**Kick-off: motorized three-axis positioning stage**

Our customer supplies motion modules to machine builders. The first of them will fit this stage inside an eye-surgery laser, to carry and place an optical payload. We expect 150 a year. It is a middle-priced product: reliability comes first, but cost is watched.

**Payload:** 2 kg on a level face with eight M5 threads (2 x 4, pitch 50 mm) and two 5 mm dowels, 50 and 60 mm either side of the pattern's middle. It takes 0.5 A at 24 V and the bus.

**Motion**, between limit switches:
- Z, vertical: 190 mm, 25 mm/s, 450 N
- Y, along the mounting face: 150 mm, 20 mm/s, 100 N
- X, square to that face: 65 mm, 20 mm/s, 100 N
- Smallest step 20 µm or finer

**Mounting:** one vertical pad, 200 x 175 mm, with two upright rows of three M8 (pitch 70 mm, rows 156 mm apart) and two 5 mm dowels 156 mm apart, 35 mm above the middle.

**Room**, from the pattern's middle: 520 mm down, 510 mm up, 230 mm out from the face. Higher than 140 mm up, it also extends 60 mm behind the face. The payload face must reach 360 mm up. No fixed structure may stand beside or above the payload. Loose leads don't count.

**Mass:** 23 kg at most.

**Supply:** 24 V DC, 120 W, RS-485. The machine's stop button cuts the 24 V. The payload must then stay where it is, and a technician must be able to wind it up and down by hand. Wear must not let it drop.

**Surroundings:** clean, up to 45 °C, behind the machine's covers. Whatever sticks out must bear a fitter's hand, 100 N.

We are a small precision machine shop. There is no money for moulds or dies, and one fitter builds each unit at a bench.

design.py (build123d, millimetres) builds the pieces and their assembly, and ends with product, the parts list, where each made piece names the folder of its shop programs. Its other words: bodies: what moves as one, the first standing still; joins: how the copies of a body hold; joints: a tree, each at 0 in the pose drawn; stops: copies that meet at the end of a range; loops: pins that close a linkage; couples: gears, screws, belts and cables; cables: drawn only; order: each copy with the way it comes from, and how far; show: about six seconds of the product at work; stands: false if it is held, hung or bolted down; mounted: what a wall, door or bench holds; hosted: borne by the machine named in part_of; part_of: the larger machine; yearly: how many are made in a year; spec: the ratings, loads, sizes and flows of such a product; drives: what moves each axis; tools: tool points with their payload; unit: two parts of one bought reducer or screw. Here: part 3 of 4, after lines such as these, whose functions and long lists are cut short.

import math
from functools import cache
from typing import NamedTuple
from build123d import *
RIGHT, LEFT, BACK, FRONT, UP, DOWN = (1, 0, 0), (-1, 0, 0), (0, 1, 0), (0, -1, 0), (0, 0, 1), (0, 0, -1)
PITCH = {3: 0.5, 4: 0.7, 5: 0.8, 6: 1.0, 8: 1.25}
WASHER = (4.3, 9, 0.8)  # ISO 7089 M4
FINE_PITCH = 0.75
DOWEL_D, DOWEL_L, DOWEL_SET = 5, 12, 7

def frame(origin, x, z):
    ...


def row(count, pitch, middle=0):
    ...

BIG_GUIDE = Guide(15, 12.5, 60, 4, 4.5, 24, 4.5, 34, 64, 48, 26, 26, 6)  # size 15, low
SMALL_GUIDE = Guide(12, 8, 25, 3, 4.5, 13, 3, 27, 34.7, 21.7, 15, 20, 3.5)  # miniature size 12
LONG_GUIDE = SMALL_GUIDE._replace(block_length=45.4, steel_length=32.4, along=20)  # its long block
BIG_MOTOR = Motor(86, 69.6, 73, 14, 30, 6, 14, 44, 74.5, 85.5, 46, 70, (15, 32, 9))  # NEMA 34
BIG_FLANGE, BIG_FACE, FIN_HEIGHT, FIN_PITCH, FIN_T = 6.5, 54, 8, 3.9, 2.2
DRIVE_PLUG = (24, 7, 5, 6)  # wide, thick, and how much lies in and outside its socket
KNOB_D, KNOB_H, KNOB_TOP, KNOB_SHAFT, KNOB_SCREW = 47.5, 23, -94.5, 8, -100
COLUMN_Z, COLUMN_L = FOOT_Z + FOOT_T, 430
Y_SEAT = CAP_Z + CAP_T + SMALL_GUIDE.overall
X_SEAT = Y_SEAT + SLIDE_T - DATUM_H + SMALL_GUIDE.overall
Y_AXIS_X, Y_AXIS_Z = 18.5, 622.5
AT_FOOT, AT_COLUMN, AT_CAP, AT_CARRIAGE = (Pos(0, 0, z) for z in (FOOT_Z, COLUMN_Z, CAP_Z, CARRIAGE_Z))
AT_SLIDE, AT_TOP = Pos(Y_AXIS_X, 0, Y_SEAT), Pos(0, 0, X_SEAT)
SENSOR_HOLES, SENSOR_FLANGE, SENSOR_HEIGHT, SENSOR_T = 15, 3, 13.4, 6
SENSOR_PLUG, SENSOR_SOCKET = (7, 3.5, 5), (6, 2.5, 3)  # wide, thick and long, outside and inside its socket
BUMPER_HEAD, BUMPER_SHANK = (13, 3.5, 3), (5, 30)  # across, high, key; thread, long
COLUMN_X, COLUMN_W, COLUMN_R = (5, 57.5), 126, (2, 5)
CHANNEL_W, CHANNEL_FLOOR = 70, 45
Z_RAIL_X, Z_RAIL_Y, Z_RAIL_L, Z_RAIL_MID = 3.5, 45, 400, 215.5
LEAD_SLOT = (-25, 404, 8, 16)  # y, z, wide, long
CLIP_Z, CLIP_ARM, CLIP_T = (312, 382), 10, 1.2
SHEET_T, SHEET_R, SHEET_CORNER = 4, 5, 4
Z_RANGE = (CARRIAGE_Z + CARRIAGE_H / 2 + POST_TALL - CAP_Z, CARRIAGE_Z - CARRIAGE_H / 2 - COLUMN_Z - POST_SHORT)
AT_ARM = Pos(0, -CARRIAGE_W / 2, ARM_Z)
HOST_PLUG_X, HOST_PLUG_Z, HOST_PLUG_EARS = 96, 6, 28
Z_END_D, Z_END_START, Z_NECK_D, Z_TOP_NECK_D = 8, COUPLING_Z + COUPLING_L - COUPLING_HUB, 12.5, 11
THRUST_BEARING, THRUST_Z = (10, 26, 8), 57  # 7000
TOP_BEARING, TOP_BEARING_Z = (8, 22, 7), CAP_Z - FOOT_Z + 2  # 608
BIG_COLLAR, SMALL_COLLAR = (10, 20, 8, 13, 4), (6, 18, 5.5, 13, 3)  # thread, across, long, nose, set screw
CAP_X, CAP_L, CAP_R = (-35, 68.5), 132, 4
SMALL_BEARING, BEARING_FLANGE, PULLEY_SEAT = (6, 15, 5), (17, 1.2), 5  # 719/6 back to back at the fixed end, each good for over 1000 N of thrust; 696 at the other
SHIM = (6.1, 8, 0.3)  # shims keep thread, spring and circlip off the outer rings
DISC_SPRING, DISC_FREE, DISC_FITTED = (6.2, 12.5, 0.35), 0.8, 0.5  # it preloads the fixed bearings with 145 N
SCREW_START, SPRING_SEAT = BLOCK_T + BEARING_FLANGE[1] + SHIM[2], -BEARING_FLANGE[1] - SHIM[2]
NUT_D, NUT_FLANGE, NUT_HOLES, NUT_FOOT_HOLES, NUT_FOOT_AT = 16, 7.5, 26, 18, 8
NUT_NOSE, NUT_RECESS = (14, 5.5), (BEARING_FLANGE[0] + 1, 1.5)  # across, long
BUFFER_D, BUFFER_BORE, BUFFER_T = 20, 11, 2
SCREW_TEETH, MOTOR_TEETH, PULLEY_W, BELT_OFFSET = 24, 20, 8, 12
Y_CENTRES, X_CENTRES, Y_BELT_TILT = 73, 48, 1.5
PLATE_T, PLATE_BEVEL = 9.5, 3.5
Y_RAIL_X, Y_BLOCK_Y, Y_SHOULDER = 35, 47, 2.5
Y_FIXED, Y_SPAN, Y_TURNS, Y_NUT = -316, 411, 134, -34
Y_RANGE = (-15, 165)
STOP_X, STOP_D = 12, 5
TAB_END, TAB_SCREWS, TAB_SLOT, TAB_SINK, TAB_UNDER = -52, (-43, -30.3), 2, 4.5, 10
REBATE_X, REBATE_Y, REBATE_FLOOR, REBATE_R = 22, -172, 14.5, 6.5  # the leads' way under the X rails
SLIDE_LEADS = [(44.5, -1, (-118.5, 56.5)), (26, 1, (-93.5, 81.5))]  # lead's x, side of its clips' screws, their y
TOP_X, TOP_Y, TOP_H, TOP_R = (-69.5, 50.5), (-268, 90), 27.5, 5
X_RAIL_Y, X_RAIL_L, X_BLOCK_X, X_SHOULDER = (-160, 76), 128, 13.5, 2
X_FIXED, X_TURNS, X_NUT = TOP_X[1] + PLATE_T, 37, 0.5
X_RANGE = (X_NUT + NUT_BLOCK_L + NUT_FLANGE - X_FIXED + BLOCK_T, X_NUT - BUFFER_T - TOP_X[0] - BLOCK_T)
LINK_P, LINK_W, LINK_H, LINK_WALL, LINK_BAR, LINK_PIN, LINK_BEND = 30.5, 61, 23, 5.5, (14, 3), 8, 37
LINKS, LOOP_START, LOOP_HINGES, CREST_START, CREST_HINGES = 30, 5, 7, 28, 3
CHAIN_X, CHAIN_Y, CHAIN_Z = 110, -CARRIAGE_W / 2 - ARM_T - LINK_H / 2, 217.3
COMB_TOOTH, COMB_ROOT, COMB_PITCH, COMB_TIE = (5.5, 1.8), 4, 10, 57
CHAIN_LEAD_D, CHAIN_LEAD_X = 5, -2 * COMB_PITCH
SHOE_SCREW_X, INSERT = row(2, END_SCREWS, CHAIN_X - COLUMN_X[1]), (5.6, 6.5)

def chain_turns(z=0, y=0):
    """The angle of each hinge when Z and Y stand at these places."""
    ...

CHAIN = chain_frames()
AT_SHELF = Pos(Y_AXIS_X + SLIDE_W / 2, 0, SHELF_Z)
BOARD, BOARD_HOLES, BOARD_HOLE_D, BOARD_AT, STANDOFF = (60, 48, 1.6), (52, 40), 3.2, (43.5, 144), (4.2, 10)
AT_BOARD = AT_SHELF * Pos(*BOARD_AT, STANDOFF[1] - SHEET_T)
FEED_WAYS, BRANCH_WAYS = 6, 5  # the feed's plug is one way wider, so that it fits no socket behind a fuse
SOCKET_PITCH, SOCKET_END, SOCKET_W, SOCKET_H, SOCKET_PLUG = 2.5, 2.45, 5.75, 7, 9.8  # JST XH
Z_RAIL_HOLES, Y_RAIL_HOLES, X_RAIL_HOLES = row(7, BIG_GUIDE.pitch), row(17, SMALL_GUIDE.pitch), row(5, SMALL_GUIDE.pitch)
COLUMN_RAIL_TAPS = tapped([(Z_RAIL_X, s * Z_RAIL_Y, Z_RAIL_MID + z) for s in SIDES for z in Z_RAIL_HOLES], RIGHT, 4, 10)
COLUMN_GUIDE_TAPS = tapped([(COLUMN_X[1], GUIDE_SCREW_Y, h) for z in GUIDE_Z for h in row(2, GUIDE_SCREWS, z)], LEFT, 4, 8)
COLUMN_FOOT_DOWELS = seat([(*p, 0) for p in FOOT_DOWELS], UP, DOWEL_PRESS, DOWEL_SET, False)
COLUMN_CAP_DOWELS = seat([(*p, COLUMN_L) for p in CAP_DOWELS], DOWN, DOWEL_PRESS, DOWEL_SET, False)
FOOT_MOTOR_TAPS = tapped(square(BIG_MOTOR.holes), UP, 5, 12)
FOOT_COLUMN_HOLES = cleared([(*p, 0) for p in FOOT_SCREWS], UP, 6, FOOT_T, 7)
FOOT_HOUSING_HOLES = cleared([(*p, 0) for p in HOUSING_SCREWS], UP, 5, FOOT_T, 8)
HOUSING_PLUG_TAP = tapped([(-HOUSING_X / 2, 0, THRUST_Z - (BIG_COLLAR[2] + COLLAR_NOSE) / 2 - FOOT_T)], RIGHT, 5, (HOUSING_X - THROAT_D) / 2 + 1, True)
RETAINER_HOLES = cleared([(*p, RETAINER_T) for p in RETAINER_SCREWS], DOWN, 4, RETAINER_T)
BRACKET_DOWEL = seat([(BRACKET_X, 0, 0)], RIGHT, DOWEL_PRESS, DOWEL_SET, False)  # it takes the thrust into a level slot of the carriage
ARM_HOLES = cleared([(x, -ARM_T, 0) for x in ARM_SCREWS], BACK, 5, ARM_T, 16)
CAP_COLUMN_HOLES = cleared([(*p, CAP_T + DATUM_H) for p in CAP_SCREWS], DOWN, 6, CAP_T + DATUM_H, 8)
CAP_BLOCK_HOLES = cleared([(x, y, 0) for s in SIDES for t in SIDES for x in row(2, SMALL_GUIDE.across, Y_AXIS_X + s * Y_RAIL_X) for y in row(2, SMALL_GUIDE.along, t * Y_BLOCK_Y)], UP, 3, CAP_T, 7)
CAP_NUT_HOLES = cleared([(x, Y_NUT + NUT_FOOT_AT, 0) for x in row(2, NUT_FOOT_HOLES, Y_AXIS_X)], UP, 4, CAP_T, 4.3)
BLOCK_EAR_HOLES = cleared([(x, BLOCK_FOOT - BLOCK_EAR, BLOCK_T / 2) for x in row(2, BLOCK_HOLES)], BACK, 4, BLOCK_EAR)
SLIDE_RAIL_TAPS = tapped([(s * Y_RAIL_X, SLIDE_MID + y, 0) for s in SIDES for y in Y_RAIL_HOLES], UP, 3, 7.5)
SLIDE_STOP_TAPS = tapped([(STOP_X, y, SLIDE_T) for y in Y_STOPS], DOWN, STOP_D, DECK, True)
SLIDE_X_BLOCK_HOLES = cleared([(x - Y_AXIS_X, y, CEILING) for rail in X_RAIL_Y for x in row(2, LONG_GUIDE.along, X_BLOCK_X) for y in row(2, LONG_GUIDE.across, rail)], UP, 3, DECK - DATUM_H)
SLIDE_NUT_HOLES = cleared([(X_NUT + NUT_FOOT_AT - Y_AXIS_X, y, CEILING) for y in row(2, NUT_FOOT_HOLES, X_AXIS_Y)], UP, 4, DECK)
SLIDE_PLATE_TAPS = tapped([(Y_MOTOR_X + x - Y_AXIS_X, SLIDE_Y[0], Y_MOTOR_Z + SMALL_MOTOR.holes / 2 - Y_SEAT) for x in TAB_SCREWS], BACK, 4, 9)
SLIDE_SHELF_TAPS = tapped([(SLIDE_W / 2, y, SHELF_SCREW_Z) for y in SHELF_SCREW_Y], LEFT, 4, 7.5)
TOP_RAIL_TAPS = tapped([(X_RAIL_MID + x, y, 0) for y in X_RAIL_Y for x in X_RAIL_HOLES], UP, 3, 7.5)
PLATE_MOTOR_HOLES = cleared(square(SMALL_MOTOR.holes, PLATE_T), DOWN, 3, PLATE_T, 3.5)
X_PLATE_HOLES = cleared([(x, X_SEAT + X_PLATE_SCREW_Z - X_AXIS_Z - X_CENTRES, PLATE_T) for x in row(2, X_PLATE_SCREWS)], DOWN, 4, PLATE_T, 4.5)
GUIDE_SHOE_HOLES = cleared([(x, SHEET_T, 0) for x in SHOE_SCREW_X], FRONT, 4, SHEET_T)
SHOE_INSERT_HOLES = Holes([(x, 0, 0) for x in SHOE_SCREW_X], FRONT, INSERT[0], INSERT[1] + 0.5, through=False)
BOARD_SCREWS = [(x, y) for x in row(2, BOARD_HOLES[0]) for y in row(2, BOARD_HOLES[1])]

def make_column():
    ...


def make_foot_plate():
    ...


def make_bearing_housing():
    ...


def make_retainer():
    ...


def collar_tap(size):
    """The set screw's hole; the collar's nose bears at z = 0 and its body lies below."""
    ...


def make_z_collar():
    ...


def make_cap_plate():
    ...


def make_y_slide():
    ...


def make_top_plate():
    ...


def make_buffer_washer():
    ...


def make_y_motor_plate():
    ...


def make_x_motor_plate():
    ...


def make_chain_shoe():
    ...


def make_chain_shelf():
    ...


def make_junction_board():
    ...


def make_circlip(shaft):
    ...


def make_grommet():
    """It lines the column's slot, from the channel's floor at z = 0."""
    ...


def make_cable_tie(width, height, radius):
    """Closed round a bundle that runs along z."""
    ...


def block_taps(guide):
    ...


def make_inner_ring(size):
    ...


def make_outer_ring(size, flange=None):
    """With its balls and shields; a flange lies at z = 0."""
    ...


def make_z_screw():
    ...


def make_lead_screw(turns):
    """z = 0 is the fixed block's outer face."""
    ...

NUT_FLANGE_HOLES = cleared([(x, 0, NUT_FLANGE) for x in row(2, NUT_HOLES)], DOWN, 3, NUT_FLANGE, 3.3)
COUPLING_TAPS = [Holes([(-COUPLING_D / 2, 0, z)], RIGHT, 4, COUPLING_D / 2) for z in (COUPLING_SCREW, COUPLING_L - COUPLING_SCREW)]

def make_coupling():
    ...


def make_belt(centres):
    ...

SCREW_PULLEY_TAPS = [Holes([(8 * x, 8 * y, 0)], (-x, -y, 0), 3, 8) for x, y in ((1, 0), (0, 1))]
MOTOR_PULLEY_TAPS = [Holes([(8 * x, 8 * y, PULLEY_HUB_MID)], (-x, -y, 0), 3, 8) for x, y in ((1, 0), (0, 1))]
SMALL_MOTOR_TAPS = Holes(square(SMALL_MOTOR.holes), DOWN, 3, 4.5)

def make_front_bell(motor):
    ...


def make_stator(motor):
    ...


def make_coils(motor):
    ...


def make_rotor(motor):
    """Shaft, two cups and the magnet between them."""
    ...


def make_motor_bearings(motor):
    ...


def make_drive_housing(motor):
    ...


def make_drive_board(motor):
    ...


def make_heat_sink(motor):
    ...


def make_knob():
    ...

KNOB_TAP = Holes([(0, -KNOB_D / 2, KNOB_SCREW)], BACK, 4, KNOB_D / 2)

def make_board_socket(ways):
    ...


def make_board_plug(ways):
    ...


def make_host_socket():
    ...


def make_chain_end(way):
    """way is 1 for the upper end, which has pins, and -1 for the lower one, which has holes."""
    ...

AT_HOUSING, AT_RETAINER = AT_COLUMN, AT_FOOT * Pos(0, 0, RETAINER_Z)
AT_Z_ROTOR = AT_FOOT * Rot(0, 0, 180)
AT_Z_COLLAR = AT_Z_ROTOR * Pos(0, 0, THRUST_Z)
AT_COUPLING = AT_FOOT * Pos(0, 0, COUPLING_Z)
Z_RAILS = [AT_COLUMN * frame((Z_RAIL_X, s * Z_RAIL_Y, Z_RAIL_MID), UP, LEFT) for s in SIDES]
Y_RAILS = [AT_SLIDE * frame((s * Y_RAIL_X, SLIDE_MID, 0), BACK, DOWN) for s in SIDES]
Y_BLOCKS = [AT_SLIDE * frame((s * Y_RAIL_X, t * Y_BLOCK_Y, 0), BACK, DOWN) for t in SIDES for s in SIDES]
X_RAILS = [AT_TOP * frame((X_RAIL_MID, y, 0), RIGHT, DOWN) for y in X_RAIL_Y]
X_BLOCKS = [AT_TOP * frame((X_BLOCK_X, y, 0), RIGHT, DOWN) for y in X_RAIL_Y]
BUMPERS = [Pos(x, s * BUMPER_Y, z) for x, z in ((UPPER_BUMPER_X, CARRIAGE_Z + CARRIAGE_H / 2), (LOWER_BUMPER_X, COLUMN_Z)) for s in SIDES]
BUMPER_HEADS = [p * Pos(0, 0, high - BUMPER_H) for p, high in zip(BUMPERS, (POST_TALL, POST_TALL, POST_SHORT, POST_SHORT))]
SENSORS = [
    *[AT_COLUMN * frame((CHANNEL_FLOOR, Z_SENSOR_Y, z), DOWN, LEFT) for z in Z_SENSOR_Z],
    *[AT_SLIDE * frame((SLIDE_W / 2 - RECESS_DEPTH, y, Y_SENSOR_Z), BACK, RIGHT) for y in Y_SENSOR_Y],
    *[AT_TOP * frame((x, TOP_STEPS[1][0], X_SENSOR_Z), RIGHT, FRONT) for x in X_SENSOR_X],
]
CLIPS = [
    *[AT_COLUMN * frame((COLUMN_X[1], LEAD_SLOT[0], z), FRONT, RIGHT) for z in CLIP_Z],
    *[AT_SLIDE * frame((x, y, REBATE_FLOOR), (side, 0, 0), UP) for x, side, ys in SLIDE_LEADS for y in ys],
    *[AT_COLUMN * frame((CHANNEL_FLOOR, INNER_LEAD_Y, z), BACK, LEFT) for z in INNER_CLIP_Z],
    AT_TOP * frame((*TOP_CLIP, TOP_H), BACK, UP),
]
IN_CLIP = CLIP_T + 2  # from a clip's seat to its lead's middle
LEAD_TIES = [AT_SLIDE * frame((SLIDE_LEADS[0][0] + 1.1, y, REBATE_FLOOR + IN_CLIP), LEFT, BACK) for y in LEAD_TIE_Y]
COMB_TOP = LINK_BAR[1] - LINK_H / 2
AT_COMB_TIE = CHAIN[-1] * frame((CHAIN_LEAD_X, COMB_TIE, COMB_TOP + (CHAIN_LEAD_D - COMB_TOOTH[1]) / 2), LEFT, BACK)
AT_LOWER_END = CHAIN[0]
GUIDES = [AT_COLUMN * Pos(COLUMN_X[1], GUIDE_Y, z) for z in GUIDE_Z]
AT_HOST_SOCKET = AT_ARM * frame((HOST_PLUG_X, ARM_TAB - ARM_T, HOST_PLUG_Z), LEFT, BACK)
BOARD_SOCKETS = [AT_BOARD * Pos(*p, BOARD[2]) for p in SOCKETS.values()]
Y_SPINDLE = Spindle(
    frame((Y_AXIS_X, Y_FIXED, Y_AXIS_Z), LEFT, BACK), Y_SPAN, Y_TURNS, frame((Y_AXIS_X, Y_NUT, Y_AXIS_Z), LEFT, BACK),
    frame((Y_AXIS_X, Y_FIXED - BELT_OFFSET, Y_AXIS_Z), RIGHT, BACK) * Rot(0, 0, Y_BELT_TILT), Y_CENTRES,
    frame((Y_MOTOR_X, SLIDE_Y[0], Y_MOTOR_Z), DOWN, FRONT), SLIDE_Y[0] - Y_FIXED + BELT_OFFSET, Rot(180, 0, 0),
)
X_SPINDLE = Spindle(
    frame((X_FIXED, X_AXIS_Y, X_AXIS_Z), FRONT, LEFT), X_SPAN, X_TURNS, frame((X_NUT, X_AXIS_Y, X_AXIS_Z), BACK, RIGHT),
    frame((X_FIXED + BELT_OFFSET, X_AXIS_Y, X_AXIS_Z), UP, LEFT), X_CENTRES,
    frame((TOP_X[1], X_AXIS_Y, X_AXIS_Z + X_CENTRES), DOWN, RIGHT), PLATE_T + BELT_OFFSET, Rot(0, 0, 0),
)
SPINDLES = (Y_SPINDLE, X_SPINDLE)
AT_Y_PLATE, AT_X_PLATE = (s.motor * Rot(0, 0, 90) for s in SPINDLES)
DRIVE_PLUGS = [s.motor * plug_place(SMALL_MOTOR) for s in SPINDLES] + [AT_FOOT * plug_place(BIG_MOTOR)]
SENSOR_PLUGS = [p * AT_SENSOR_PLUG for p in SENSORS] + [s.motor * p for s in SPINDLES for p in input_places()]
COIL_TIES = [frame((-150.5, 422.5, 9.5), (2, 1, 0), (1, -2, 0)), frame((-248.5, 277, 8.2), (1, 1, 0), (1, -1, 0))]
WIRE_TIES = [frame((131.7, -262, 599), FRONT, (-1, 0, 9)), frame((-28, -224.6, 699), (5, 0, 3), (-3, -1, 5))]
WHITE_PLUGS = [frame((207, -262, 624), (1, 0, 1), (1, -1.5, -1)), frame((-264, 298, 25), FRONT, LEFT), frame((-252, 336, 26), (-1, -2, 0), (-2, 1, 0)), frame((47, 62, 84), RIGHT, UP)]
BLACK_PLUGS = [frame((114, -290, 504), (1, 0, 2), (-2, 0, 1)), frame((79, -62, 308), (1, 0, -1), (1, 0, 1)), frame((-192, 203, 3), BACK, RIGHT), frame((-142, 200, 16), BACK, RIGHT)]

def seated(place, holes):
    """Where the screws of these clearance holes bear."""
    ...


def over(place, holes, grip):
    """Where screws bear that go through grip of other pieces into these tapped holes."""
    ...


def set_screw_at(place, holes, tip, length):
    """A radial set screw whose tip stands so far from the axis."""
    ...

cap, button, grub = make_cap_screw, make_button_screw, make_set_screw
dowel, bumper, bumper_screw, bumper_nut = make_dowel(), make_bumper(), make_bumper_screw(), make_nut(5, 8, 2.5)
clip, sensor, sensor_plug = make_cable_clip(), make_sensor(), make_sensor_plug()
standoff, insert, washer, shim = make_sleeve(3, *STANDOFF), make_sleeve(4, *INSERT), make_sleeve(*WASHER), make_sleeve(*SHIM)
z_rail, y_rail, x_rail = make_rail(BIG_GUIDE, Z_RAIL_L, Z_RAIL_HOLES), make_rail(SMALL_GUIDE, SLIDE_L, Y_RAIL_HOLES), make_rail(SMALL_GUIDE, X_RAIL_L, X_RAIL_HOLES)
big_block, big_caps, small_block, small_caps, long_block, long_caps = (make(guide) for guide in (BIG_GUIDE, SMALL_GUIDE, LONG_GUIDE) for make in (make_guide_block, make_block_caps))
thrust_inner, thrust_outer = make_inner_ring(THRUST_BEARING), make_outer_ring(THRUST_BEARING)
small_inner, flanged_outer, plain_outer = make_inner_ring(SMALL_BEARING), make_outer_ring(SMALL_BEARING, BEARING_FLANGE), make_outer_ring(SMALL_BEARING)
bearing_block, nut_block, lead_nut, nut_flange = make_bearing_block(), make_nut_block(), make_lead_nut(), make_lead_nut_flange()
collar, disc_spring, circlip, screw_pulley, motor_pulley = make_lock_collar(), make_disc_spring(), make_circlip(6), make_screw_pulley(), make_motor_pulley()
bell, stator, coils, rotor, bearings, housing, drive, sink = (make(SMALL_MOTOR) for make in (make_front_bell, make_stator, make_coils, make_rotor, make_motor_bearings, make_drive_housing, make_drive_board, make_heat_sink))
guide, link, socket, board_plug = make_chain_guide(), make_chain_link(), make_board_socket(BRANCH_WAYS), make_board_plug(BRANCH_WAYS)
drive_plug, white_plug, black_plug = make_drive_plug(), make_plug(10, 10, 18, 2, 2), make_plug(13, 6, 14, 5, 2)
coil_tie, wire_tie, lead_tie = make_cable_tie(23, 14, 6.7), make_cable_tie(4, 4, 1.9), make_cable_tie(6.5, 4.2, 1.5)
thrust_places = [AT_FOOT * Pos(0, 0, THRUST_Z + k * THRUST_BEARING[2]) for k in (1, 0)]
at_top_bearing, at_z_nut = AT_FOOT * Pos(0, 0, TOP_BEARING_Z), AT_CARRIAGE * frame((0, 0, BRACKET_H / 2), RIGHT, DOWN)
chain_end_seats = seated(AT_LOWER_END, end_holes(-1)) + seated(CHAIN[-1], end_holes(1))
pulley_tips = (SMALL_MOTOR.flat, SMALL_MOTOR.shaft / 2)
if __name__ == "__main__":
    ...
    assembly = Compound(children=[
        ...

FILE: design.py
        *[p * cap(5, 25) for p in seated(AT_ARM, ARM_HOLES)],  # Arm screw
        *[p * bumper for p in BUMPER_HEADS],  # Bumper
        *[p * bumper_screw for p in BUMPER_HEADS],  # Bumper screw
        *[p * bumper_nut for p in BUMPERS],  # Bumper nut
        AT_COLUMN * make_column(),  # Column-1
        *[p * Pos(0, 0, -DOWEL_SET) * dowel for at, holes in ((AT_COLUMN, COLUMN_FOOT_DOWELS), (AT_COLUMN, COLUMN_CAP_DOWELS), (AT_CARRIAGE, BRACKET_DOWEL)) for p in seated(at, holes)],  # Dowel
        *[p * z_rail for p in Z_RAILS],  # Z rail
        *[p * cap(4, 16) for p in over(AT_COLUMN, COLUMN_RAIL_TAPS, BIG_GUIDE.height - BIG_GUIDE.sink)],  # Z rail screw
        AT_FOOT * make_foot_plate(),  # Foot plate-1
        *[p * cap(6, 35) for p in seated(AT_FOOT, FOOT_COLUMN_HOLES)],  # Foot screw
        AT_HOUSING * make_bearing_housing(),  # Bearing housing-1
        *[p * cap(5, 30) for p in seated(AT_FOOT, FOOT_HOUSING_HOLES)],  # Housing screw

        over(AT_HOUSING, HOUSING_PLUG_TAP, 0)[0] * button(5, 8),  # Access plug-1
        AT_RETAINER * make_retainer(),  # Retainer-1
        *[p * cap(4, 16) for p in seated(AT_RETAINER, RETAINER_HOLES)],  # Retainer screw
        *[p * thrust_outer for p in thrust_places],  # Thrust bearing outer ring
        *[p * thrust_inner for p in thrust_places],  # Thrust bearing inner ring
        at_top_bearing * make_outer_ring(TOP_BEARING),  # Top bearing outer ring-1
        at_top_bearing * make_inner_ring(TOP_BEARING),  # Top bearing inner ring-1
        at_top_bearing * Pos(0, 0, TOP_BEARING[2]) * make_circlip(8),  # Z circlip-1
        AT_FOOT * make_z_screw(),  # Z screw-1
        AT_Z_COLLAR * make_z_collar(),  # Z collar-1
        set_screw_at(AT_Z_COLLAR, collar_tap(BIG_COLLAR), BIG_COLLAR[0] / 2, 5) * grub(4, 5),  # Z collar screw-1
        AT_COUPLING * make_coupling(),  # Coupling-1
        *[set_screw_at(AT_COUPLING, holes, tip, 8) * grub(4, 8) for holes, tip in zip(COUPLING_TAPS, (BIG_MOTOR.flat, Z_END_D / 2 - 0.5))],  # Coupling screw
        AT_FOOT * make_front_bell(BIG_MOTOR),  # Z motor front bell-1
        AT_FOOT * make_stator(BIG_MOTOR),  # Z motor stator-1
        AT_FOOT * make_coils(BIG_MOTOR),  # Z motor coils-1
        AT_FOOT * make_motor_bearings(BIG_MOTOR),  # Z motor bearings-1
        AT_FOOT * make_drive_housing(BIG_MOTOR),  # Z motor drive housing-1
        AT_FOOT * make_drive_board(BIG_MOTOR),  # Z motor drive board-1
        AT_FOOT * make_heat_sink(BIG_MOTOR),  # Z motor heat sink-1
        AT_Z_ROTOR * make_rotor(BIG_MOTOR),  # Z motor rotor-1
        *[p * cap(5, 16) for p in over(AT_FOOT, FOOT_MOTOR_TAPS, BIG_FLANGE)],  # Z motor screw
        AT_Z_ROTOR * make_knob(),  # Hand knob-1
        set_screw_at(AT_Z_ROTOR, KNOB_TAP, KNOB_SHAFT / 2 - 0.5, 12) * grub(4, 12),  # Knob screw-1
        *[p * guide for p in GUIDES],  # Chain guide
        GUIDES[1] * make_chain_shoe(),  # Chain shoe-1
        *[p * insert for p in over(GUIDES[1], SHOE_INSERT_HOLES, -INSERT[1])],  # Shoe insert
        *[p * button(4, 10) for p in seated(GUIDES[1], GUIDE_SHOE_HOLES)],  # Shoe screw
        *[p * button(4, 10) for at, holes in ((AT_COLUMN, COLUMN_GUIDE_TAPS), (AT_SLIDE, SLIDE_SHELF_TAPS)) for p in over(at, holes, SHEET_T)],  # Sheet screw
        AT_COLUMN * frame((CHANNEL_FLOOR, *LEAD_SLOT[:2]), UP, RIGHT) * make_grommet(),  # Grommet-1
        *[p * clip for p in CLIPS],  # Cable clip
        *[p * Pos(CLIP_ARM, 0, 2 * CLIP_T) * button(4, 8) for p in CLIPS],  # Clip screw
        *[p * sensor for p in SENSORS],  # Limit sensor
        *[p * Pos(x, 0, SENSOR_FLANGE) * button(3, 8) for p in SENSORS for x in row(2, SENSOR_HOLES)],  # Sensor screw
        *[p * sensor_plug for p in SENSOR_PLUGS],  # Sensor plug
        AT_CAP * make_cap_plate(),  # Cap plate-1
        *[p * cap(6, 20) for p in seated(AT_CAP, CAP_COLUMN_HOLES)],  # Cap screw
        *[p * small_block for p in Y_BLOCKS],  # Small block
        *[p * small_caps for p in Y_BLOCKS],  # Small block end caps
        *[p * long_block for p in X_BLOCKS],  # Long block
        *[p * long_caps for p in X_BLOCKS],  # Long block end caps
        *[p * cap(3, 8) for p in seated(AT_CAP, CAP_BLOCK_HOLES)],  # Y block screw
        *[p * cap(3, 8) for p in seated(AT_SLIDE, SLIDE_X_BLOCK_HOLES)],  # X block screw
        AT_SLIDE * make_y_slide(),  # Y slide-1
        *[p * y_rail for p in Y_RAILS],  # Y rail
        *[p * cap(STOP_D, 16) for p in over(AT_SLIDE, SLIDE_STOP_TAPS, 0)],  # Y stop
        AT_TOP * make_top_plate(),  # Top plate-1
        *[p * x_rail for p in X_RAILS],  # X rail
        *[p * cap(3, 10) for at, holes in ((AT_SLIDE, SLIDE_RAIL_TAPS), (AT_TOP, TOP_RAIL_TAPS)) for p in over(at, holes, SMALL_GUIDE.height - SMALL_GUIDE.sink)],  # Small rail screw
        Y_SPINDLE.screw * make_lead_screw(Y_TURNS),  # Y screw-1
        X_SPINDLE.screw * make_lead_screw(X_TURNS),  # X screw-1
        *[s.nut * nut_block for s in SPINDLES],  # Nut block
        *[p * cap(4, 10) for p in seated(AT_CAP, CAP_NUT_HOLES)],  # Y nut block screw
        *[p * button(4, 12) for p in seated(AT_SLIDE, SLIDE_NUT_HOLES)],  # X nut block screw
        *[s.flange * lead_nut for s in SPINDLES],  # Lead nut
        *[s.flange * nut_flange for s in SPINDLES],  # Lead nut flange
        *[p * cap(3, 10) for s in SPINDLES for p in seated(s.flange, NUT_FLANGE_HOLES)],  # Lead nut screw
        X_SPINDLE.nut * Pos(0, 0, -BUFFER_T) * make_buffer_washer(),  # Buffer washer-1
        *[p * bearing_block for s in SPINDLES for p in s.blocks],  # Bearing block
        *[q * button(4, 12) for s in SPINDLES for p in s.blocks for q in seated(p, BLOCK_EAR_HOLES)],  # Bearing block screw
        *[p * flanged_outer for s in SPINDLES for p in s.bearings],  # Flanged bearing outer ring
        *[p * small_inner for s in SPINDLES for p in s.bearings],  # Flanged bearing inner ring
        *[s.fixed * Pos(0, 0, SPRING_SEAT) * disc_spring for s in SPINDLES],  # Disc spring
        *[s.floating * plain_outer for s in SPINDLES],  # Floating bearing outer ring
        *[s.floating * small_inner for s in SPINDLES],  # Floating bearing inner ring
        *[p * shim for s in SPINDLES for p in s.shims],  # Shim
        *[s.floating * Pos(0, 0, SMALL_BEARING[2] + SHIM[2]) * circlip for s in SPINDLES],  # Circlip
        *[s.collar * collar for s in SPINDLES],  # Lock collar
        *[set_screw_at(s.collar, collar_tap(SMALL_COLLAR), SMALL_COLLAR[0] / 2, 6) * grub(3, 6) for s in SPINDLES],  # Collar screw
        *[s.pulley * screw_pulley for s in SPINDLES],  # Screw pulley
        *[set_screw_at(s.pulley, holes, tip, 4) * grub(3, 4) for s in SPINDLES for holes, tip in zip(SCREW_PULLEY_TAPS, pulley_tips)],  # Screw pulley screw
        *[s.motor_axis * s.hub * motor_pulley for s in SPINDLES],  # Motor pulley
        *[set_screw_at(s.motor_axis * s.hub, holes, tip, 5) * grub(3, 5) for s in SPINDLES for holes, tip in zip(MOTOR_PULLEY_TAPS, pulley_tips)],  # Motor pulley screw
        Y_SPINDLE.belt * make_belt(Y_CENTRES),  # Y belt-1
        X_SPINDLE.belt * make_belt(X_CENTRES),  # X belt-1
        AT_Y_PLATE * make_y_motor_plate(),  # Y motor plate-1
        AT_X_PLATE * make_x_motor_plate(),  # X motor plate-1
        *[p * cap(4, 12) for p in over(AT_SLIDE, SLIDE_PLATE_TAPS, PLATE_T - TAB_SINK) + seated(AT_X_PLATE, X_PLATE_HOLES)],  # Motor plate screw
        *[s.motor * bell for s in SPINDLES],  # Motor front bell
        *[s.motor * stator for s in SPINDLES],  # Motor stator
        *[s.motor * coils for s in SPINDLES],  # Motor coils
        *[s.motor * bearings for s in SPINDLES],  # Motor bearings
        *[s.motor * housing for s in SPINDLES],  # Motor drive housing
        *[s.motor * drive for s in SPINDLES],  # Motor drive board
        *[s.motor * sink for s in SPINDLES],  # Motor heat sink
        *[s.rotor * rotor for s in SPINDLES],  # Motor rotor
        *[p * cap(3, 10) for s in SPINDLES for p in seated(s.motor, PLATE_MOTOR_HOLES)],  # Motor screw
        *[p * drive_plug for p in DRIVE_PLUGS],  # Drive plug
        AT_SHELF * make_chain_shelf(),  # Chain shelf-1
        *[AT_BOARD * Pos(*p, -STANDOFF[1]) * standoff for p in BOARD_SCREWS],  # Standoff
        AT_BOARD * make_junction_board(),  # Junction board-1
        *[AT_BOARD * Pos(*p, BOARD[2]) * button(3, 6) for p in BOARD_SCREWS],  # Board screw
        BOARD_SOCKETS[0] * make_board_socket(FEED_WAYS),  # Feed socket-1
        BOARD_SOCKETS[0] * make_board_plug(FEED_WAYS),  # Feed plug-1
        *[p * socket for p in BOARD_SOCKETS[1:]],  # Board socket
        *[p * board_plug for p in BOARD_SOCKETS[1:]],  # Board plug
        AT_LOWER_END * make_chain_end(-1),  # Lower chain end-1
        *[p * link for p in CHAIN[:-1]],  # Chain link
        CHAIN[-1] * make_chain_end(1),  # Upper chain end-1
        *[p * washer for p in chain_end_seats],  # Chain end washer
        *[p * Pos(0, 0, WASHER[2]) * button(4, 8) for p in chain_end_seats],  # Chain end screw
        AT_HOST_SOCKET * make_host_socket(),  # Host socket-1
        *[AT_HOST_SOCKET * Pos(x, 0, 2) * button(3, 8) for x in row(2, HOST_PLUG_EARS)],  # Host socket screw
        *[p * white_plug for p in WHITE_PLUGS],  # Power plug
        *[p * black_plug for p in BLACK_PLUGS],  # Signal plug
        *[p * coil_tie for p in COIL_TIES],  # Coil tie
        *[p * wire_tie for p in WIRE_TIES],  # Wire tie
        *[p * lead_tie for p in LEAD_TIES],  # Lead tie
        AT_COMB_TIE * make_cable_tie(COMB_TOOTH[0] + 0.2, CHAIN_LEAD_D + COMB_TOOTH[1] + 0.2, 0.3),  # Comb tie-1
    ])


# Pieces: what is made, and what is bought


def n(name, first=1, last=None):
    """The copies of a piece from one number to another."""
    return [f"{name}-{k}" for k in range(first, (last or first) + 1)]


def each(names, first=1, last=None):
    return [copy for name in names for copy in n(name, first, last)]


def made(names, material, finish):
    return {name: {"folder": name.lower().replace(" ", "_"), "material": material, "finish": finish} for name in names}


def standard(name, names, finish="stainless steel"):
    return {piece: {"bought": name, "finish": finish} for piece in names}


def bought(name, material, finish, grams=None, threads=None, **words):
    return {"bought": name, "material": material, "finish": finish, **({"grams": grams} if grams else {}), **({"threads": threads} if threads else {}), **words}


def thread(male, d, pitch, z0, z1):
    return {"male": male, "d": d, "pitch": pitch, "from": [0, 0, z0], "to": [0, 0, z1]}


def taps(*patterns):
    return [{"male": False, "d": h.d, "pitch": PITCH[h.d], "from": list(p), "to": list(Vector(p) + Vector(h.way) * h.depth)} for h in patterns for p in h.at]


MOTOR_PARTS = {
    "front bell": ("die-cast aluminium", "black paint"),
    "stator": ("laminated steel", "#26262a paint"),
    "coils": ("copper", "copper"),
    "bearings": ("bearing steel", "ground steel"),
    "drive housing": ("die-cast aluminium", "black paint"),
    "drive board": ("FR4", "green paint"),
    "heat sink": ("die-cast aluminium", "#d9d7cd paint"),
    "rotor": ("laminated steel", "ground steel"),
}


def motor_pieces(prefix, name, grams, threads=None):
    return {f"{prefix} {part}": bought(name, *look, g, threads if part == "front bell" else None) for (part, look), g in zip(MOTOR_PARTS.items(), grams)}


def ring_pieces(prefix, name):
    return {f"{prefix} {ring} ring": bought(name, "bearing steel", "ground steel") for ring in ("outer", "inner")}


def lead_screw_threads():
    return [thread(True, SMALL_COLLAR[0], FINE_PITCH, PULLEY_W / 2 - BELT_OFFSET, SPRING_SEAT)]


BIG_RAIL, SMALL_RAIL = "profile rail and carriage 15, low, 7.8 kN", "profile rail and carriage miniature 12, standard, 2.84 kN"
# The X screw pushes 190 in front of the guide's middle: 19 N m at rated thrust and 38 at peak, against 2 x 36 that the long blocks bear
LONG_RAIL = "profile rail and carriage miniature 12, long, light preload, 3.72 kN"
BIG_SCREW = "lead screw Tr16x3, greased, with machined ends, bronze flange nut and safety nut"
SMALL_SCREW = "lead screw Tr10x3, coated, with machined ends and preloaded acetal nut in a metal flange"
STOPPER = "urethane stopper bolt M5 x 30, head 14.5 x 9.5, 90 Shore A"
CHAIN_NAME = "cable chain 50 x 17, pitch 30.5, snap-open, bending both ways to radius 48, with end brackets"
MILLED = ["Column", "Foot plate", "Bearing housing", "Retainer", "Z nut bracket", "Carriage", "Chain arm", "Cap plate", "Y slide", "Top plate", "Bearing block", "Nut block", "Y motor plate", "X motor plate"]

PIECES = {
    **made(MILLED, "aluminium 6061-T6", "aluminium"),
    **made(["Z collar", "Lock collar"], "stainless steel 303", "stainless steel"),
    **made(["Z flag", "Y flag", "X flag"], "stainless steel 304", "stainless steel"),
    **made(["Chain guide", "Chain shelf"], "aluminium 5052-H32", "black paint"),
    **made(["Chain shoe"], "acetal (POM)", "black plastic"),
    **made(["Buffer washer"], "rubber NBR", "#d8321e rubber"),
    **made(["Junction board"], "FR4", "green plastic"),
    **motor_pieces("Z motor", "stepper motor NEMA 34 with built-in drive and encoder, 24 V 3 A, 2.9 N m", (190, 790, 290, 55, 330, 30, 230, 420)),
    **motor_pieces("Motor", "stepper motor NEMA 17 with built-in drive and encoder, 24 V 1 A, 0.23 N m", (22, 105, 38, 9, 45, 6, 50, 50), taps(SMALL_MOTOR_TAPS)),
    "Z rail": bought(BIG_RAIL, "bearing steel", "#55504c steel"),
    "Z block": bought(BIG_RAIL, "bearing steel", "ground steel", threads=taps(block_taps(BIG_GUIDE))),
    "Z block end caps": bought(BIG_RAIL, "POM", "black plastic"),
    "Y rail": bought(SMALL_RAIL, "bearing steel", "ground steel"),
    "Small block": bought(SMALL_RAIL, "bearing steel", "ground steel", threads=taps(block_taps(SMALL_GUIDE))),
    "Small block end caps": bought(SMALL_RAIL, "POM", "black plastic"),
    "X rail": bought(LONG_RAIL, "bearing steel", "ground steel"),
    "Long block": bought(LONG_RAIL, "bearing steel", "ground steel", threads=taps(block_taps(LONG_GUIDE))),
    "Long block end caps": bought(LONG_RAIL, "POM", "black plastic"),
    "Z screw": bought(BIG_SCREW, "stainless steel 303", "stainless steel", threads=[thread(True, BIG_COLLAR[0], FINE_PITCH, THRUST_Z - BIG_COLLAR[2] - 1, THRUST_Z + 0.5)]),
    **{name: bought(BIG_SCREW, "phosphor bronze", "bronze") for name in ("Z nut", "Z safety nut")},
    **{name: bought(SMALL_SCREW, "stainless steel 303", "blackened steel", threads=lead_screw_threads()) for name in ("Y screw", "X screw")},
    "Lead nut": bought(SMALL_SCREW, "POM", "white plastic", threads=[thread(True, NUT_NOSE[0], FINE_PITCH, 0, NUT_NOSE[1])]),
    "Lead nut flange": bought(SMALL_SCREW, "aluminium", "aluminium", threads=[thread(False, NUT_NOSE[0], FINE_PITCH, 0, NUT_FLANGE - NUT_RECESS[1])]),
    **ring_pieces("Thrust bearing", "angular contact ball bearing 7000, 10 x 26 x 8, matched back to back"),
    **ring_pieces("Top bearing", "BEARING 608"),
    **ring_pieces("Flanged bearing", "flanged angular contact ball bearing 719/6, 6 x 15 x 5, 25 degrees"),
    **ring_pieces("Floating bearing", "BEARING 696"),
    "Z circlip": bought("shaft circlip DIN 471 8 x 0.8, groove 7.6 x 0.9", "spring steel", "blackened steel", flexible=True),
    "Circlip": bought("shaft circlip DIN 471 6 x 0.7, groove 5.7 x 0.8", "spring steel", "blackened steel", flexible=True),
    "Disc spring": bought(f"disc spring DIN 2093 C, 12.5 x 6.2 x 0.35, free height {DISC_FREE}, 151 N", "spring steel", "blackened steel", flexible=True),
    "Shim": bought("bearing shim 6 x 8 x 0.3", "stainless steel 304", "stainless steel"),
    **{name: bought(f"set screw M{d} x {length} with brass tip", "stainless steel 304", "stainless steel", threads=[thread(True, d, PITCH[d], 0, -length)]) for name, d, length in (("Z collar screw", 4, 5), ("Collar screw", 3, 6))},
    "Coupling": bought("beam coupling 30 x 32, relieved, bores 14 and 8, 4 N m", "aluminium 7075", "aluminium", threads=taps(*COUPLING_TAPS)),
    "Screw pulley": bought(f"plain toothed pulley, 2 mm pitch, {SCREW_TEETH} teeth, bore 5", "aluminium", "aluminium", threads=taps(*SCREW_PULLEY_TAPS)),
    "Motor pulley": bought(f"flanged toothed pulley, 2 mm pitch, {MOTOR_TEETH} teeth, hub 15, bore 5", "aluminium", "aluminium", threads=taps(*MOTOR_PULLEY_TAPS)),
    "Y belt": bought("timing belt round-tooth 2 mm, 6 wide, endless, 190 long, 95 teeth", "rubber", "black rubber", flexible=True),
    "X belt": bought("timing belt round-tooth 2 mm, 6 wide, endless, 140 long, 70 teeth", "rubber", "black rubber", flexible=True),
    "Hand knob": bought("four-lobe knob 48, bore 8, with set screw hole", "PA6", "black plastic", threads=taps(KNOB_TAP)),
    "Bumper": bought(STOPPER, "rubber", "black rubber"),
    "Bumper screw": bought(STOPPER, "stainless steel 304", "stainless steel", threads=[thread(True, BUMPER_SHANK[0], PITCH[BUMPER_SHANK[0]], 0, -BUMPER_SHANK[1])]),
    "Limit sensor": bought("slotted light barrier 6 mm, 24 V 15 mA, NPN, with socket", "ABS", "black plastic"),
    "Sensor plug": bought("keyed crimp plug, 4 ways, 1.25 mm, 1 A", "PA6", "white plastic"),
    "Shoe insert": bought("knurled press-in insert M4 x 6.5", "brass", "brass", threads=[thread(False, 4, PITCH[4], 0, INSERT[1])]),
    "Grommet": bought("oval rubber grommet for a slot 8 x 16", "rubber", "black rubber"),
    "Cable clip": bought("nylon P-clip 4, for M4", "PA6", "#dcdcd8 plastic", flexible=True),
    **{name: bought(f"nylon cable tie 2.5 wide, cut to {length}", "PA6", "#e4e2da plastic", flexible=True) for name, length in (("Coil tie", 70), ("Wire tie", 20), ("Lead tie", 25), ("Comb tie", 30))},
    **{name: bought(CHAIN_NAME, "PA6", "black plastic") for name in ("Chain link", "Lower chain end", "Upper chain end")},
    "Drive plug": bought("locking plug with cable grip for the drive's supply, bus and inputs, 5 A", "PA6", "black plastic"),
    "Feed socket": bought(f"JST XH header, {FEED_WAYS} ways, 3 A", "PA6", "white plastic"),
    "Feed plug": bought(f"JST XH plug, {FEED_WAYS} ways, 3 A", "PA6", "white plastic"),
    "Board socket": bought(f"JST XH header, {BRANCH_WAYS} ways, 3 A", "PA6", "white plastic"),
    "Board plug": bought(f"JST XH plug, {BRANCH_WAYS} ways, 3 A", "PA6", "white plastic"),
    "Host socket": bought("panel socket with cable grip, 6 ways, keyed, 5 A", "PA6", "black plastic"),
    "Power plug": bought("latching plug, 4 ways, 4.2 mm, 9 A", "PA6", "#eeeef6 plastic"),
    "Signal plug": bought("latching plug, 10 ways, 2.54 mm, 3 A", "PA6", "black plastic"),
    **standard("ISO4762 M8x50", ["Host screw"]),
    **standard("ISO4762 M6x35", ["Foot screw"]),
    **standard("ISO4762 M6x20", ["Cap screw"]),
    **standard("ISO4762 M5x30", ["Housing screw"]),
    **standard("ISO4762 M5x25", ["Arm screw"]),
    **standard("ISO4762 M5x20", ["Bracket screw"]),
    **standard("ISO4762 M5x16", ["Z motor screw", "Y stop"]),
    **standard("ISO4762 M4x20", ["Z block screw"]),
    **standard("ISO4762 M4x16", ["Z rail screw", "Z nut screw", "Retainer screw"]),
    **standard("ISO4762 M4x12", ["Motor plate screw"]),
    **standard("ISO4762 M4x10", ["Y nut block screw"]),
    **standard("ISO4762 M3x10", ["Small rail screw", "Lead nut screw", "Motor screw"]),
    **standard("ISO4762 M3x8", ["Y block screw", "X block screw"]),
    **standard("ISO7380 M5x8", ["Access plug"]),
    **standard("ISO7380 M4x12", ["X nut block screw", "Bearing block screw"]),
    **standard("ISO7380 M4x10", ["Sheet screw", "Shoe screw"]),
    **standard("ISO7380 M4x8", ["Chain end screw", "Clip screw"]),
    **standard("ISO7380 M3x8", ["Sensor screw", "Host socket screw"]),
    **standard("ISO7380 M3x6", ["Flag screw", "Board screw"]),
    **standard("ISO4026 M4x12", ["Knob screw"]),
    **standard("ISO4026 M4x8", ["Coupling screw"]),
    **standard("ISO4026 M3x5", ["Motor pulley screw"]),
    **standard("ISO4026 M3x4", ["Screw pulley screw"]),
    **standard("ISO7089 M4", ["Chain end washer"]),
    **standard("ISO4035 M5", ["Bumper nut"]),
    **standard(f"ISO2338 {DOWEL_D}x{DOWEL_L}", ["Dowel"]),
    **standard(f"STANDOFF M3x{STANDOFF[1]}", ["Standoff"]),
}
for name, (size, _, length, *_) in (("Z collar", BIG_COLLAR), ("Lock collar", SMALL_COLLAR)):
    PIECES[name]["threads"] = [thread(False, size, FINE_PITCH, 0, -length)]

# Bodies; what is not listed belongs to the carriage

Z_MOTOR, MOTOR = ([f"{prefix} {part}" for part in MOTOR_PARTS] for prefix in ("Z motor", "Motor"))
BUMPER, CLIP = ["Bumper", "Bumper screw", "Bumper nut"], ["Cable clip", "Clip screw"]
Z_BLOCK, SMALL_BLOCK, LONG_BLOCK = ([name, f"{name} end caps"] for name in ("Z block", "Small block", "Long block"))
Y_RAIL_SCREWS, X_RAIL_SCREWS = n("Small rail screw", 1, 2 * len(Y_RAIL_HOLES)), n("Small rail screw", 2 * len(Y_RAIL_HOLES) + 1, 2 * len(Y_RAIL_HOLES + X_RAIL_HOLES))


def pair(name, k):
    """The k-th two copies of a piece."""
    return n(name, 2 * k - 1, 2 * k)


def four(name, k):
    return n(name, 4 * k - 3, 4 * k)


def nut_copies(k):
    return each(["Nut block", "Lead nut", "Lead nut flange"], k) + pair("Lead nut screw", k)


def spindle_copies(k, screw):
    return [screw] + each(["Disc spring", "Floating bearing inner ring", "Circlip", "Lock collar", "Collar screw", "Screw pulley"], k) + n("Shim", 3 * k - 2, 3 * k) + pair("Flanged bearing inner ring", k) + pair("Screw pulley screw", k)


def rotor_copies(k):
    return each(["Motor rotor", "Motor pulley"], k) + pair("Motor pulley screw", k)


def drive_copies(k):
    """What the moving member of a belt-driven axis carries of its own drive."""
    return (
        each(MOTOR[:-1] + ["Floating bearing outer ring", "Drive plug"], k) + four("Motor screw", k) + pair("Motor plate screw", k)
        + pair("Bearing block", k) + four("Bearing block screw", k) + pair("Flanged bearing outer ring", k) + pair("Limit sensor", k + 1) + four("Sensor screw", k + 1)
        + pair("Sensor plug", k + 1) + pair("Sensor plug", k + 3)
    )


BODIES = {
    "carriage": ["Carriage-1"],
    "column": (
        each(["Column", "Foot plate", "Bearing housing", "Access plug", "Retainer", "Top bearing outer ring", "Cap plate", "Y flag", "Grommet", "Chain shoe"] + Z_MOTOR[:-1]) + each(CLIP, 7, 8)
        + each(["Z rail", "Thrust bearing outer ring", "Chain guide", "Shoe insert", "Shoe screw", "Limit sensor", "Sensor plug", "Y nut block screw"] + CLIP, 1, 2)
        + each(["Dowel", "Foot screw", "Housing screw", "Retainer screw", "Z motor screw", "Sheet screw", "Sensor screw", "Cap screw"] + SMALL_BLOCK, 1, 4)
        + each(BUMPER + ["Flag screw"], 3, 4) + n("Z rail screw", 1, 2 * len(Z_RAIL_HOLES)) + n("Y block screw", 1, 16) + nut_copies(1) + ["Drive plug-3", "Signal plug-2", "Power plug-4"]
    ),
    "z spindle": each(["Z screw", "Top bearing inner ring", "Z circlip", "Z collar", "Z collar screw", "Coupling", "Z motor rotor", "Hand knob", "Knob screw"]) + each(["Thrust bearing inner ring", "Coupling screw"], 1, 2),
    "slide": (
        each(["Y slide", "Buffer washer", "X flag", "Y motor plate", "Y belt", "Chain shelf", "Junction board", "Feed socket", "Feed plug", "Upper chain end", "Power plug", "Signal plug", "Wire tie", "Comb tie"])
        + each(["Y rail", "Y stop", "X nut block screw", "Lead tie"] + LONG_BLOCK, 1, 2) + each(["Flag screw", "Sheet screw"], 5, 6) + each(CLIP, 3, 6)
        + each(["Standoff", "Board screw"], 1, 4) + each(["Board socket", "Board plug"], 1, 2) + each(["Chain end screw", "Chain end washer"], 3, 4) + n("X block screw", 1, 8) + Y_RAIL_SCREWS + drive_copies(1) + nut_copies(2)
    ),
    "y spindle": spindle_copies(1, "Y screw-1"),
    "y rotor": rotor_copies(1),
    "top": each(["Top plate", "X motor plate", "X belt"]) + each(CLIP, 9) + n("Wire tie", 2) + pair("X rail", 1) + X_RAIL_SCREWS + drive_copies(2),
    "x spindle": spindle_copies(2, "X screw-1"),
    "x rotor": rotor_copies(2),
    **{f"link {k}": n("Chain link", k) for k in range(1, LINKS + 1)},
}


def joint(name, kind, on, moves, at, axis, **words):
    return {"name": name, "type": kind, "on": on, "moves": moves, "at": list(at), "axis": list(axis), **words}


CLOSING_HINGE = 16  # the links before it hang from the arm, those after it from the shelf


def link_body(k):
    return "slide" if k > LINKS else f"link {k}" if k else "carriage"


def chain_hinge(k, turn):
    on, moves, axis = (k, k + 1, RIGHT) if k < CLOSING_HINGE else (k + 1, k, LEFT)
    return joint(f"chain {k + 1}", "hinge", link_body(on), link_body(moves), CHAIN[k].position, axis, range=[-LINK_BEND - turn, LINK_BEND - turn], limp=True)


JOINTS = [
    joint("z", "slide", "carriage", "column", AT_CARRIAGE.position, UP, range=list(Z_RANGE)),
    joint("y", "slide", "column", "slide", Y_SPINDLE.nut.position, BACK, range=list(Y_RANGE)),
    joint("x", "slide", "slide", "top", X_SPINDLE.nut.position, RIGHT, range=list(X_RANGE)),
    joint("z spindle", "hinge", "column", "z spindle", AT_RETAINER.position, UP),
    joint("y spindle", "hinge", "slide", "y spindle", Y_SPINDLE.fixed.position, BACK),
    joint("y rotor", "hinge", "slide", "y rotor", Y_SPINDLE.motor.position, BACK),
    joint("x spindle", "hinge", "top", "x spindle", X_SPINDLE.fixed.position, RIGHT),
    joint("x rotor", "hinge", "top", "x rotor", X_SPINDLE.motor.position, RIGHT),
    *[chain_hinge(k, chain_turns()[k]) for k in [*range(CLOSING_HINGE), *range(LINKS, CLOSING_HINGE, -1)]],
]

# Order of assembly. All screws take medium threadlocker, the retainer's at 1 N m; each lock collar is drawn up by a hook spanner and locked by its brass-tipped screw.
# The small collars go 0.4 of a turn past the first touch of their disc springs.
# The head is built upside down, from the top plate to the cap: each block is on its rail before it is screwed down, the row at the datum edge first.
# Each nut's flange is screwed down last, with the nut as near to a bearing as it runs.
# A belt is slipped over the plain pulley and tensioned by the motor's slots; the order calls this wound


def put(copies, way=None, travel=60, **words):
    return {"put": [copies] if isinstance(copies, str) else copies, **({"from": list(way), "travel": travel} if way else {}), **words}


def group(name, steps, way, travel):
    """Built aside, then put in as one."""
    return [{"group": name, "steps": steps}, put(f"@{name}", way, travel)]


def rings(prefix, k):
    return each([f"{prefix} outer ring", f"{prefix} inner ring"], k)


def radial(place, holes):
    """The side from which a set screw goes in."""
    return [round(-v, 4) for v in (place * Pos(*holes.way)).position - place.position]


def bumper_steps(k):
    return group(f"bumper {k}", [put(each(BUMPER[:2], k)), put(n("Bumper nut", k), DOWN)], UP, 25)


def spindle_steps(k, screw, near, far, nut_side, *buffers):
    """A screw with its nut, bearings, blocks and pulley; near is the pulley's end."""
    spindle, shims = SPINDLES[k - 1], n("Shim", 3 * k - 2, 3 * k)
    return [
        put([screw] + each(["Lead nut", "Lead nut flange"], k)),
        put(n("Nut block", k), nut_side, spindle.span), *[put(copy, nut_side, spindle.span) for copy in buffers],
        put(shims[0], near), put(rings("Flanged bearing", 2 * k - 1), near), put(n("Bearing block", 2 * k - 1), near), put(rings("Flanged bearing", 2 * k), near),
        put(shims[1], near), put(n("Disc spring", k), near), put(n("Lock collar", k), near), put(n("Collar screw", k), radial(spindle.collar, collar_tap(SMALL_COLLAR))), put(n("Screw pulley", k), near),
        *[put(copy, radial(spindle.pulley, holes)) for copy, holes in zip(pair("Screw pulley screw", k), SCREW_PULLEY_TAPS)],
        put(rings("Floating bearing", k), far), put(shims[2], far), put(n("Circlip", k), far), put(n("Bearing block", 2 * k), far),
    ]


def motor_steps(k, near, far):
    spindle = SPINDLES[k - 1]
    return [
        put(each(MOTOR, k), far), put(four("Motor screw", k), near),
        put(n("Motor pulley", k), near), *[put(copy, radial(spindle.motor_axis * spindle.hub, holes), 12) for copy, holes in zip(pair("Motor pulley screw", k), MOTOR_PULLEY_TAPS)],
    ]

HEAD_STEPS = [
    put("Top plate-1"), put(pair("X rail", 1), DOWN), put(X_RAIL_SCREWS, DOWN), *[put(each(LONG_BLOCK, k), RIGHT, X_RAIL_L) for k in (1, 2)],
    put(pair("Limit sensor", 3), FRONT), put(four("Sensor screw", 3), FRONT), put(pair("Sensor plug", 3), LEFT, 10), put("Cable clip-9", UP), put("Clip screw-9", UP),
    put("X motor plate-1", RIGHT), put(pair("Motor plate screw", 2), RIGHT),
    *group("x spindle", spindle_steps(2, "X screw-1", RIGHT, LEFT, LEFT, "Buffer washer-1"), DOWN, 40), put(four("Bearing block screw", 2), DOWN),
    *motor_steps(2, RIGHT, LEFT), put("X belt-1", in_place="wound"),
    *group("slide", [
        put("Y slide-1"), put(pair("Y rail", 1), DOWN), put(Y_RAIL_SCREWS, DOWN), put(pair("Y stop", 1), UP),
        put("X flag-1", UP), put(pair("Flag screw", 3), UP), put(pair("Limit sensor", 2), RIGHT), put(four("Sensor screw", 2), RIGHT), put(pair("Sensor plug", 2), FRONT, 10),
        put(n("Cable clip", 3, 6), UP), put(n("Clip screw", 3, 6), UP),
    ], DOWN, 40),
    put(n("X block screw", 1, 8), DOWN), put(pair("X nut block screw", 1), DOWN), put(pair("Lead nut screw", 2), RIGHT),
    *[put(each(SMALL_BLOCK, k), BACK, CAP_L + Y_BLOCK_Y) for k in range(1, 5)],
    *group("y spindle", spindle_steps(1, "Y screw-1", FRONT, BACK, FRONT), DOWN, 40), put(four("Bearing block screw", 1), DOWN),
    put("Cap plate-1", DOWN), put(n("Y block screw", 1, 16), DOWN), put(pair("Y nut block screw", 1), DOWN), put(pair("Lead nut screw", 1), BACK, CAP_L),
    put("Y flag-1", RIGHT), put(pair("Flag screw", 2), RIGHT),
    *group("y motor", [put("Y motor plate-1"), *motor_steps(1, FRONT, BACK)], RIGHT, 60),
    put(pair("Motor plate screw", 1), FRONT), put("Y belt-1", in_place="wound"),
]

ORDER = [
    put("Column-1"), put(pair("Dowel", 1), DOWN), put(pair("Dowel", 2), UP),
    put(pair("Z rail", 1), LEFT), put(n("Z rail screw", 1, 2 * len(Z_RAIL_HOLES)), LEFT),
    *[put(each(Z_BLOCK, k), UP, Z_RAIL_L) for k in range(1, 5)],
    put(pair("Limit sensor", 1), LEFT), put(four("Sensor screw", 1), LEFT), put("Grommet-1", RIGHT, 20), put(pair("Sensor plug", 1), UP, 10), put(pair("Cable clip", 4), LEFT), put(pair("Clip screw", 4), LEFT),
    *group("z spindle", [
        put(["Z screw-1", "Z nut-1", "Z safety nut-1"]), put("Z nut bracket-1", DOWN, COLUMN_L), put("Dowel-5", LEFT),
        put("Retainer-1", DOWN), put(rings("Thrust bearing", 1), DOWN), put(rings("Thrust bearing", 2), DOWN),
        put("Z collar-1", DOWN), put("Z collar screw-1", LEFT), put("Bearing housing-1", DOWN), put(four("Retainer screw", 1), UP, 30), put("Access plug-1", LEFT),
        put("Coupling-1", DOWN), put("Coupling screw-2", LEFT), put("Z flag-1", RIGHT), put(pair("Flag screw", 1), RIGHT), put("Foot plate-1", DOWN), put(four("Housing screw", 1), DOWN),
    ], DOWN, COLUMN_L + 30),
    put(four("Foot screw", 1), DOWN), put(each(Z_MOTOR), DOWN), put(four("Z motor screw", 1), DOWN, 120), put("Coupling screw-1", LEFT),
    put("Hand knob-1", DOWN), put("Knob screw-1", BACK), *bumper_steps(3), *bumper_steps(4),
    put("Carriage-1", LEFT), put(n("Z block screw", 1, 16), LEFT), put(four("Bracket screw", 1), LEFT), put(four("Z nut screw", 1), UP),
    put(n("Host screw", 1, 3), RIGHT), *bumper_steps(1), *bumper_steps(2),
    *group("arm", [put("Chain arm-1"), put("Host socket-1", BACK), put(pair("Host socket screw", 1), BACK), put("Lower chain end-1", FRONT), put(pair("Chain end washer", 1), FRONT), put(pair("Chain end screw", 1), FRONT)], FRONT, 60),
    put(pair("Arm screw", 1), FRONT),
    put(rings("Top bearing", 1), UP), put("Z circlip-1", UP),
    *group("head", HEAD_STEPS, UP, 40), put(four("Cap screw", 1), UP, 100),
    put(pair("Chain guide", 1), RIGHT), put(four("Sheet screw", 1), RIGHT), put(pair("Cable clip", 1), RIGHT), put(pair("Clip screw", 1), RIGHT),
    *group("shoe", [put("Chain shoe-1"), put(pair("Shoe insert", 1), BACK)], FRONT, 60), put(pair("Shoe screw", 1), BACK),
    *group("shelf", [
        put("Chain shelf-1"), put(four("Standoff", 1), DOWN),
        *group("board", [put("Junction board-1"), put(n("Feed socket") + pair("Board socket", 1), UP)], UP, 20), put(four("Board screw", 1), UP),
    ], RIGHT, 90),
    put(pair("Sheet screw", 3), RIGHT), put("Upper chain end-1", UP), put(pair("Chain end washer", 2), UP), put(pair("Chain end screw", 2), UP),
    *[put(copy, in_place="opened") for copy in n("Chain link", 1, LINKS)],
    put(n("Feed plug") + pair("Board plug", 1), UP), put(["Drive plug-1", "Drive plug-3"], BACK, 20), put("Drive plug-2", LEFT, 20), put(pair("Sensor plug", 4), BACK, 10), put(pair("Sensor plug", 5), LEFT, 10),
    put(n("Power plug", 1, 4) + n("Signal plug", 1, 4), UP, 20), put(each(["Coil tie", "Wire tie", "Lead tie"], 1, 2) + n("Comb tie"), in_place="tied"),
]

# Electrics. The host gives 24 V DC at 5 A, fused at 3 A each for Z and for the head, and an RS-485 bus. Its stop button cuts the 24 V;
# there is no brake, since the Z screw locks itself (lead angle 3.8, friction angle 5.9 degrees when greased) and the motor's detent adds to it.
#   Z drive, 3 A a phase, 2.2 A from the supply: supply, encoder back-up, bus and inputs by four grey leads from its plug to the host; the red and black pair is a spare output.
#   Head, 2.4 A: a five-core cable (24 V, 0 V, A, B, screen) from the socket on the arm through the chain to J1 of the junction board, whose sixth way stays empty.
#   Y drive, 1 A a phase, 0.8 A from the supply: from J2, resettable fuse 2 A. Its plug passes 0.5 A (red and black) and the bus (grey coil) on to the payload.
#   X drive, the same: from J3, resettable fuse 2 A, by four loose cores (24 V, 0 V, A, B) that form the loop for X's travel. It ends the bus.
#   Encoders sit on the drives' own boards. Each light barrier has a plug. Those of X and Y have a lead each to a socket on their drive;
#   those of Z share one ready-made lead, which loops from the lower plug through the upper one and runs down the column to the host.

GREY, BLACK, RED = "#9a9894 plastic", "black plastic", "#c4182c plastic"
CORE_D = 1.7
CORES = {RED: (1, -1, 1), BLACK: (1, 1, -1), "#1f8a5a plastic": (-1, -1, -1), "white plastic": (-1, 1, 1)}  # the side of the run's middle on which each core lies
LEAD_Z, TOP_LEAD_Z = Y_SEAT + REBATE_FLOOR + IN_CLIP, X_SEAT + TOP_H + IN_CLIP
X_LEAD_X, Y_LEAD_X = (Y_AXIS_X + x for x, _, _ in SLIDE_LEADS)
Z_LEAD_X, INNER_LEAD_X = COLUMN_X[1] + IN_CLIP, CHANNEL_FLOOR - IN_CLIP


def spot(place, *point):
    return tuple((place * Pos(*point)).position)


def run(body, radius, *corners):
    """The points and headings of a run of cable that rounds its corners."""
    corners = [Vector(*p) for p in corners]
    legs = [b - a for a, b in zip(corners, corners[1:])]
    stations = [(corners[0], legs[0])]
    for k, (before, after) in enumerate(zip(legs, legs[1:])):
        room = min(before.length / (2 if k else 1), after.length / (2 if k < len(legs) - 2 else 1))
        reach = min(room, radius * math.tan(math.radians(before.get_angle(after)) / 2))
        stations += [(corners[k + 1] - before.normalized() * reach, before), (corners[k + 1] + after.normalized() * reach, after)]
    stations.append((corners[-1], legs[-1]))
    return [[body, list(p), list(way.normalized())] for k, (p, way) in enumerate(stations) if k == 0 or (p - stations[k - 1][0]).length > 1]


def coil(place, radii, start, end, rise, drift=(0, 0)):
    """The corners of a loose coil between two angles; each turn rises and drifts a little."""
    count = round(abs(end - start) / 30)
    turns = [(math.radians(start + (end - start) * k / count), k / 12) for k in range(count + 1)]
    return [spot(place, radii[0] * math.cos(a) + drift[0] * t, radii[1] * math.sin(a) + drift[1] * t, rise * t) for a, t in turns]


def cable(d, finish, *runs):
    return {"d": d, "finish": finish, "through": [station for stations in runs for station in stations]}


def cores(count, *runs):
    return [cable(CORE_D, finish, *[[[body, list(Vector(*p) + Vector(shift) * CORE_D / 2), way] for body, p, way in stations] for stations in runs]) for finish, shift in list(CORES.items())[:count]]


def out_of(k, x, *lengths):
    """Points straight out of a drive's plug."""
    return [spot(DRIVE_PLUGS[k], x, 0, DRIVE_PLUG[3] + length) for length in (0, *lengths)]


def from_sensor_plug(k, *lengths):
    return [spot(SENSOR_PLUGS[k], 0, 0, SENSOR_PLUG[2] + length) for length in (0, *lengths)]


def into(plug, *lengths):
    """Points straight into a loose plug."""
    return [spot(plug, 0, 0, -length) for length in (*lengths, 0)]


def from_board(k, z):
    x, y, top = spot(BOARD_SOCKETS[k], 0, 0, SOCKET_PLUG)
    return [(x, y, top), (x, y, z)]


def along_slide(x, *ys):
    """In the rebate, through the clips and ties."""
    return [(x, y, LEAD_Z) for y in ys]


IN_CHAIN_X, CHAIN_TOP = CHAIN_X + CHAIN_LEAD_X, CHAIN[-1].position.Z
J1 = from_board(0, CHAIN_TOP + 34)
ON_COMB = [(IN_CHAIN_X, AT_COMB_TIE.position.Y + y, CHAIN_TOP + COMB_TOP + CHAIN_LEAD_D / 2) for y in (-10, 0, 12)]
HANK = [(80, -48, 414), (62, -43, 295), (64, -72, 295), (92, -77, 419), (84, -48, 421), (67, -40, 294), (72, -76, 294), (102, -74, 406), (94, -44, 404), (64, -32, 292), (62, -62, 289)]


def floor_lead(x, *corners):
    return cable(4.2, GREY, run("column", 30, *out_of(2, x, 16)), run("carriage", 90, *corners))


CABLES = [
    cable(
        CHAIN_LEAD_D, BLACK,
        run("carriage", 16, spot(AT_HOST_SOCKET, 0, -9, 6), (HOST_PLUG_X, -107, 236), (IN_CHAIN_X, CHAIN_Y, 215), (IN_CHAIN_X, CHAIN_Y, 200)),
        [[link_body(k + 1), list(spot(p, CHAIN_LEAD_X, LINK_P / 2, 0)), list(p.y_axis.direction)] for k, p in enumerate(CHAIN[:-1]) if k],
        run("slide", 16, (IN_CHAIN_X, 56, CHAIN_TOP), (IN_CHAIN_X, 70, CHAIN_TOP), *ON_COMB, (IN_CHAIN_X, *J1[1][1:]), *J1[::-1]),
    ),
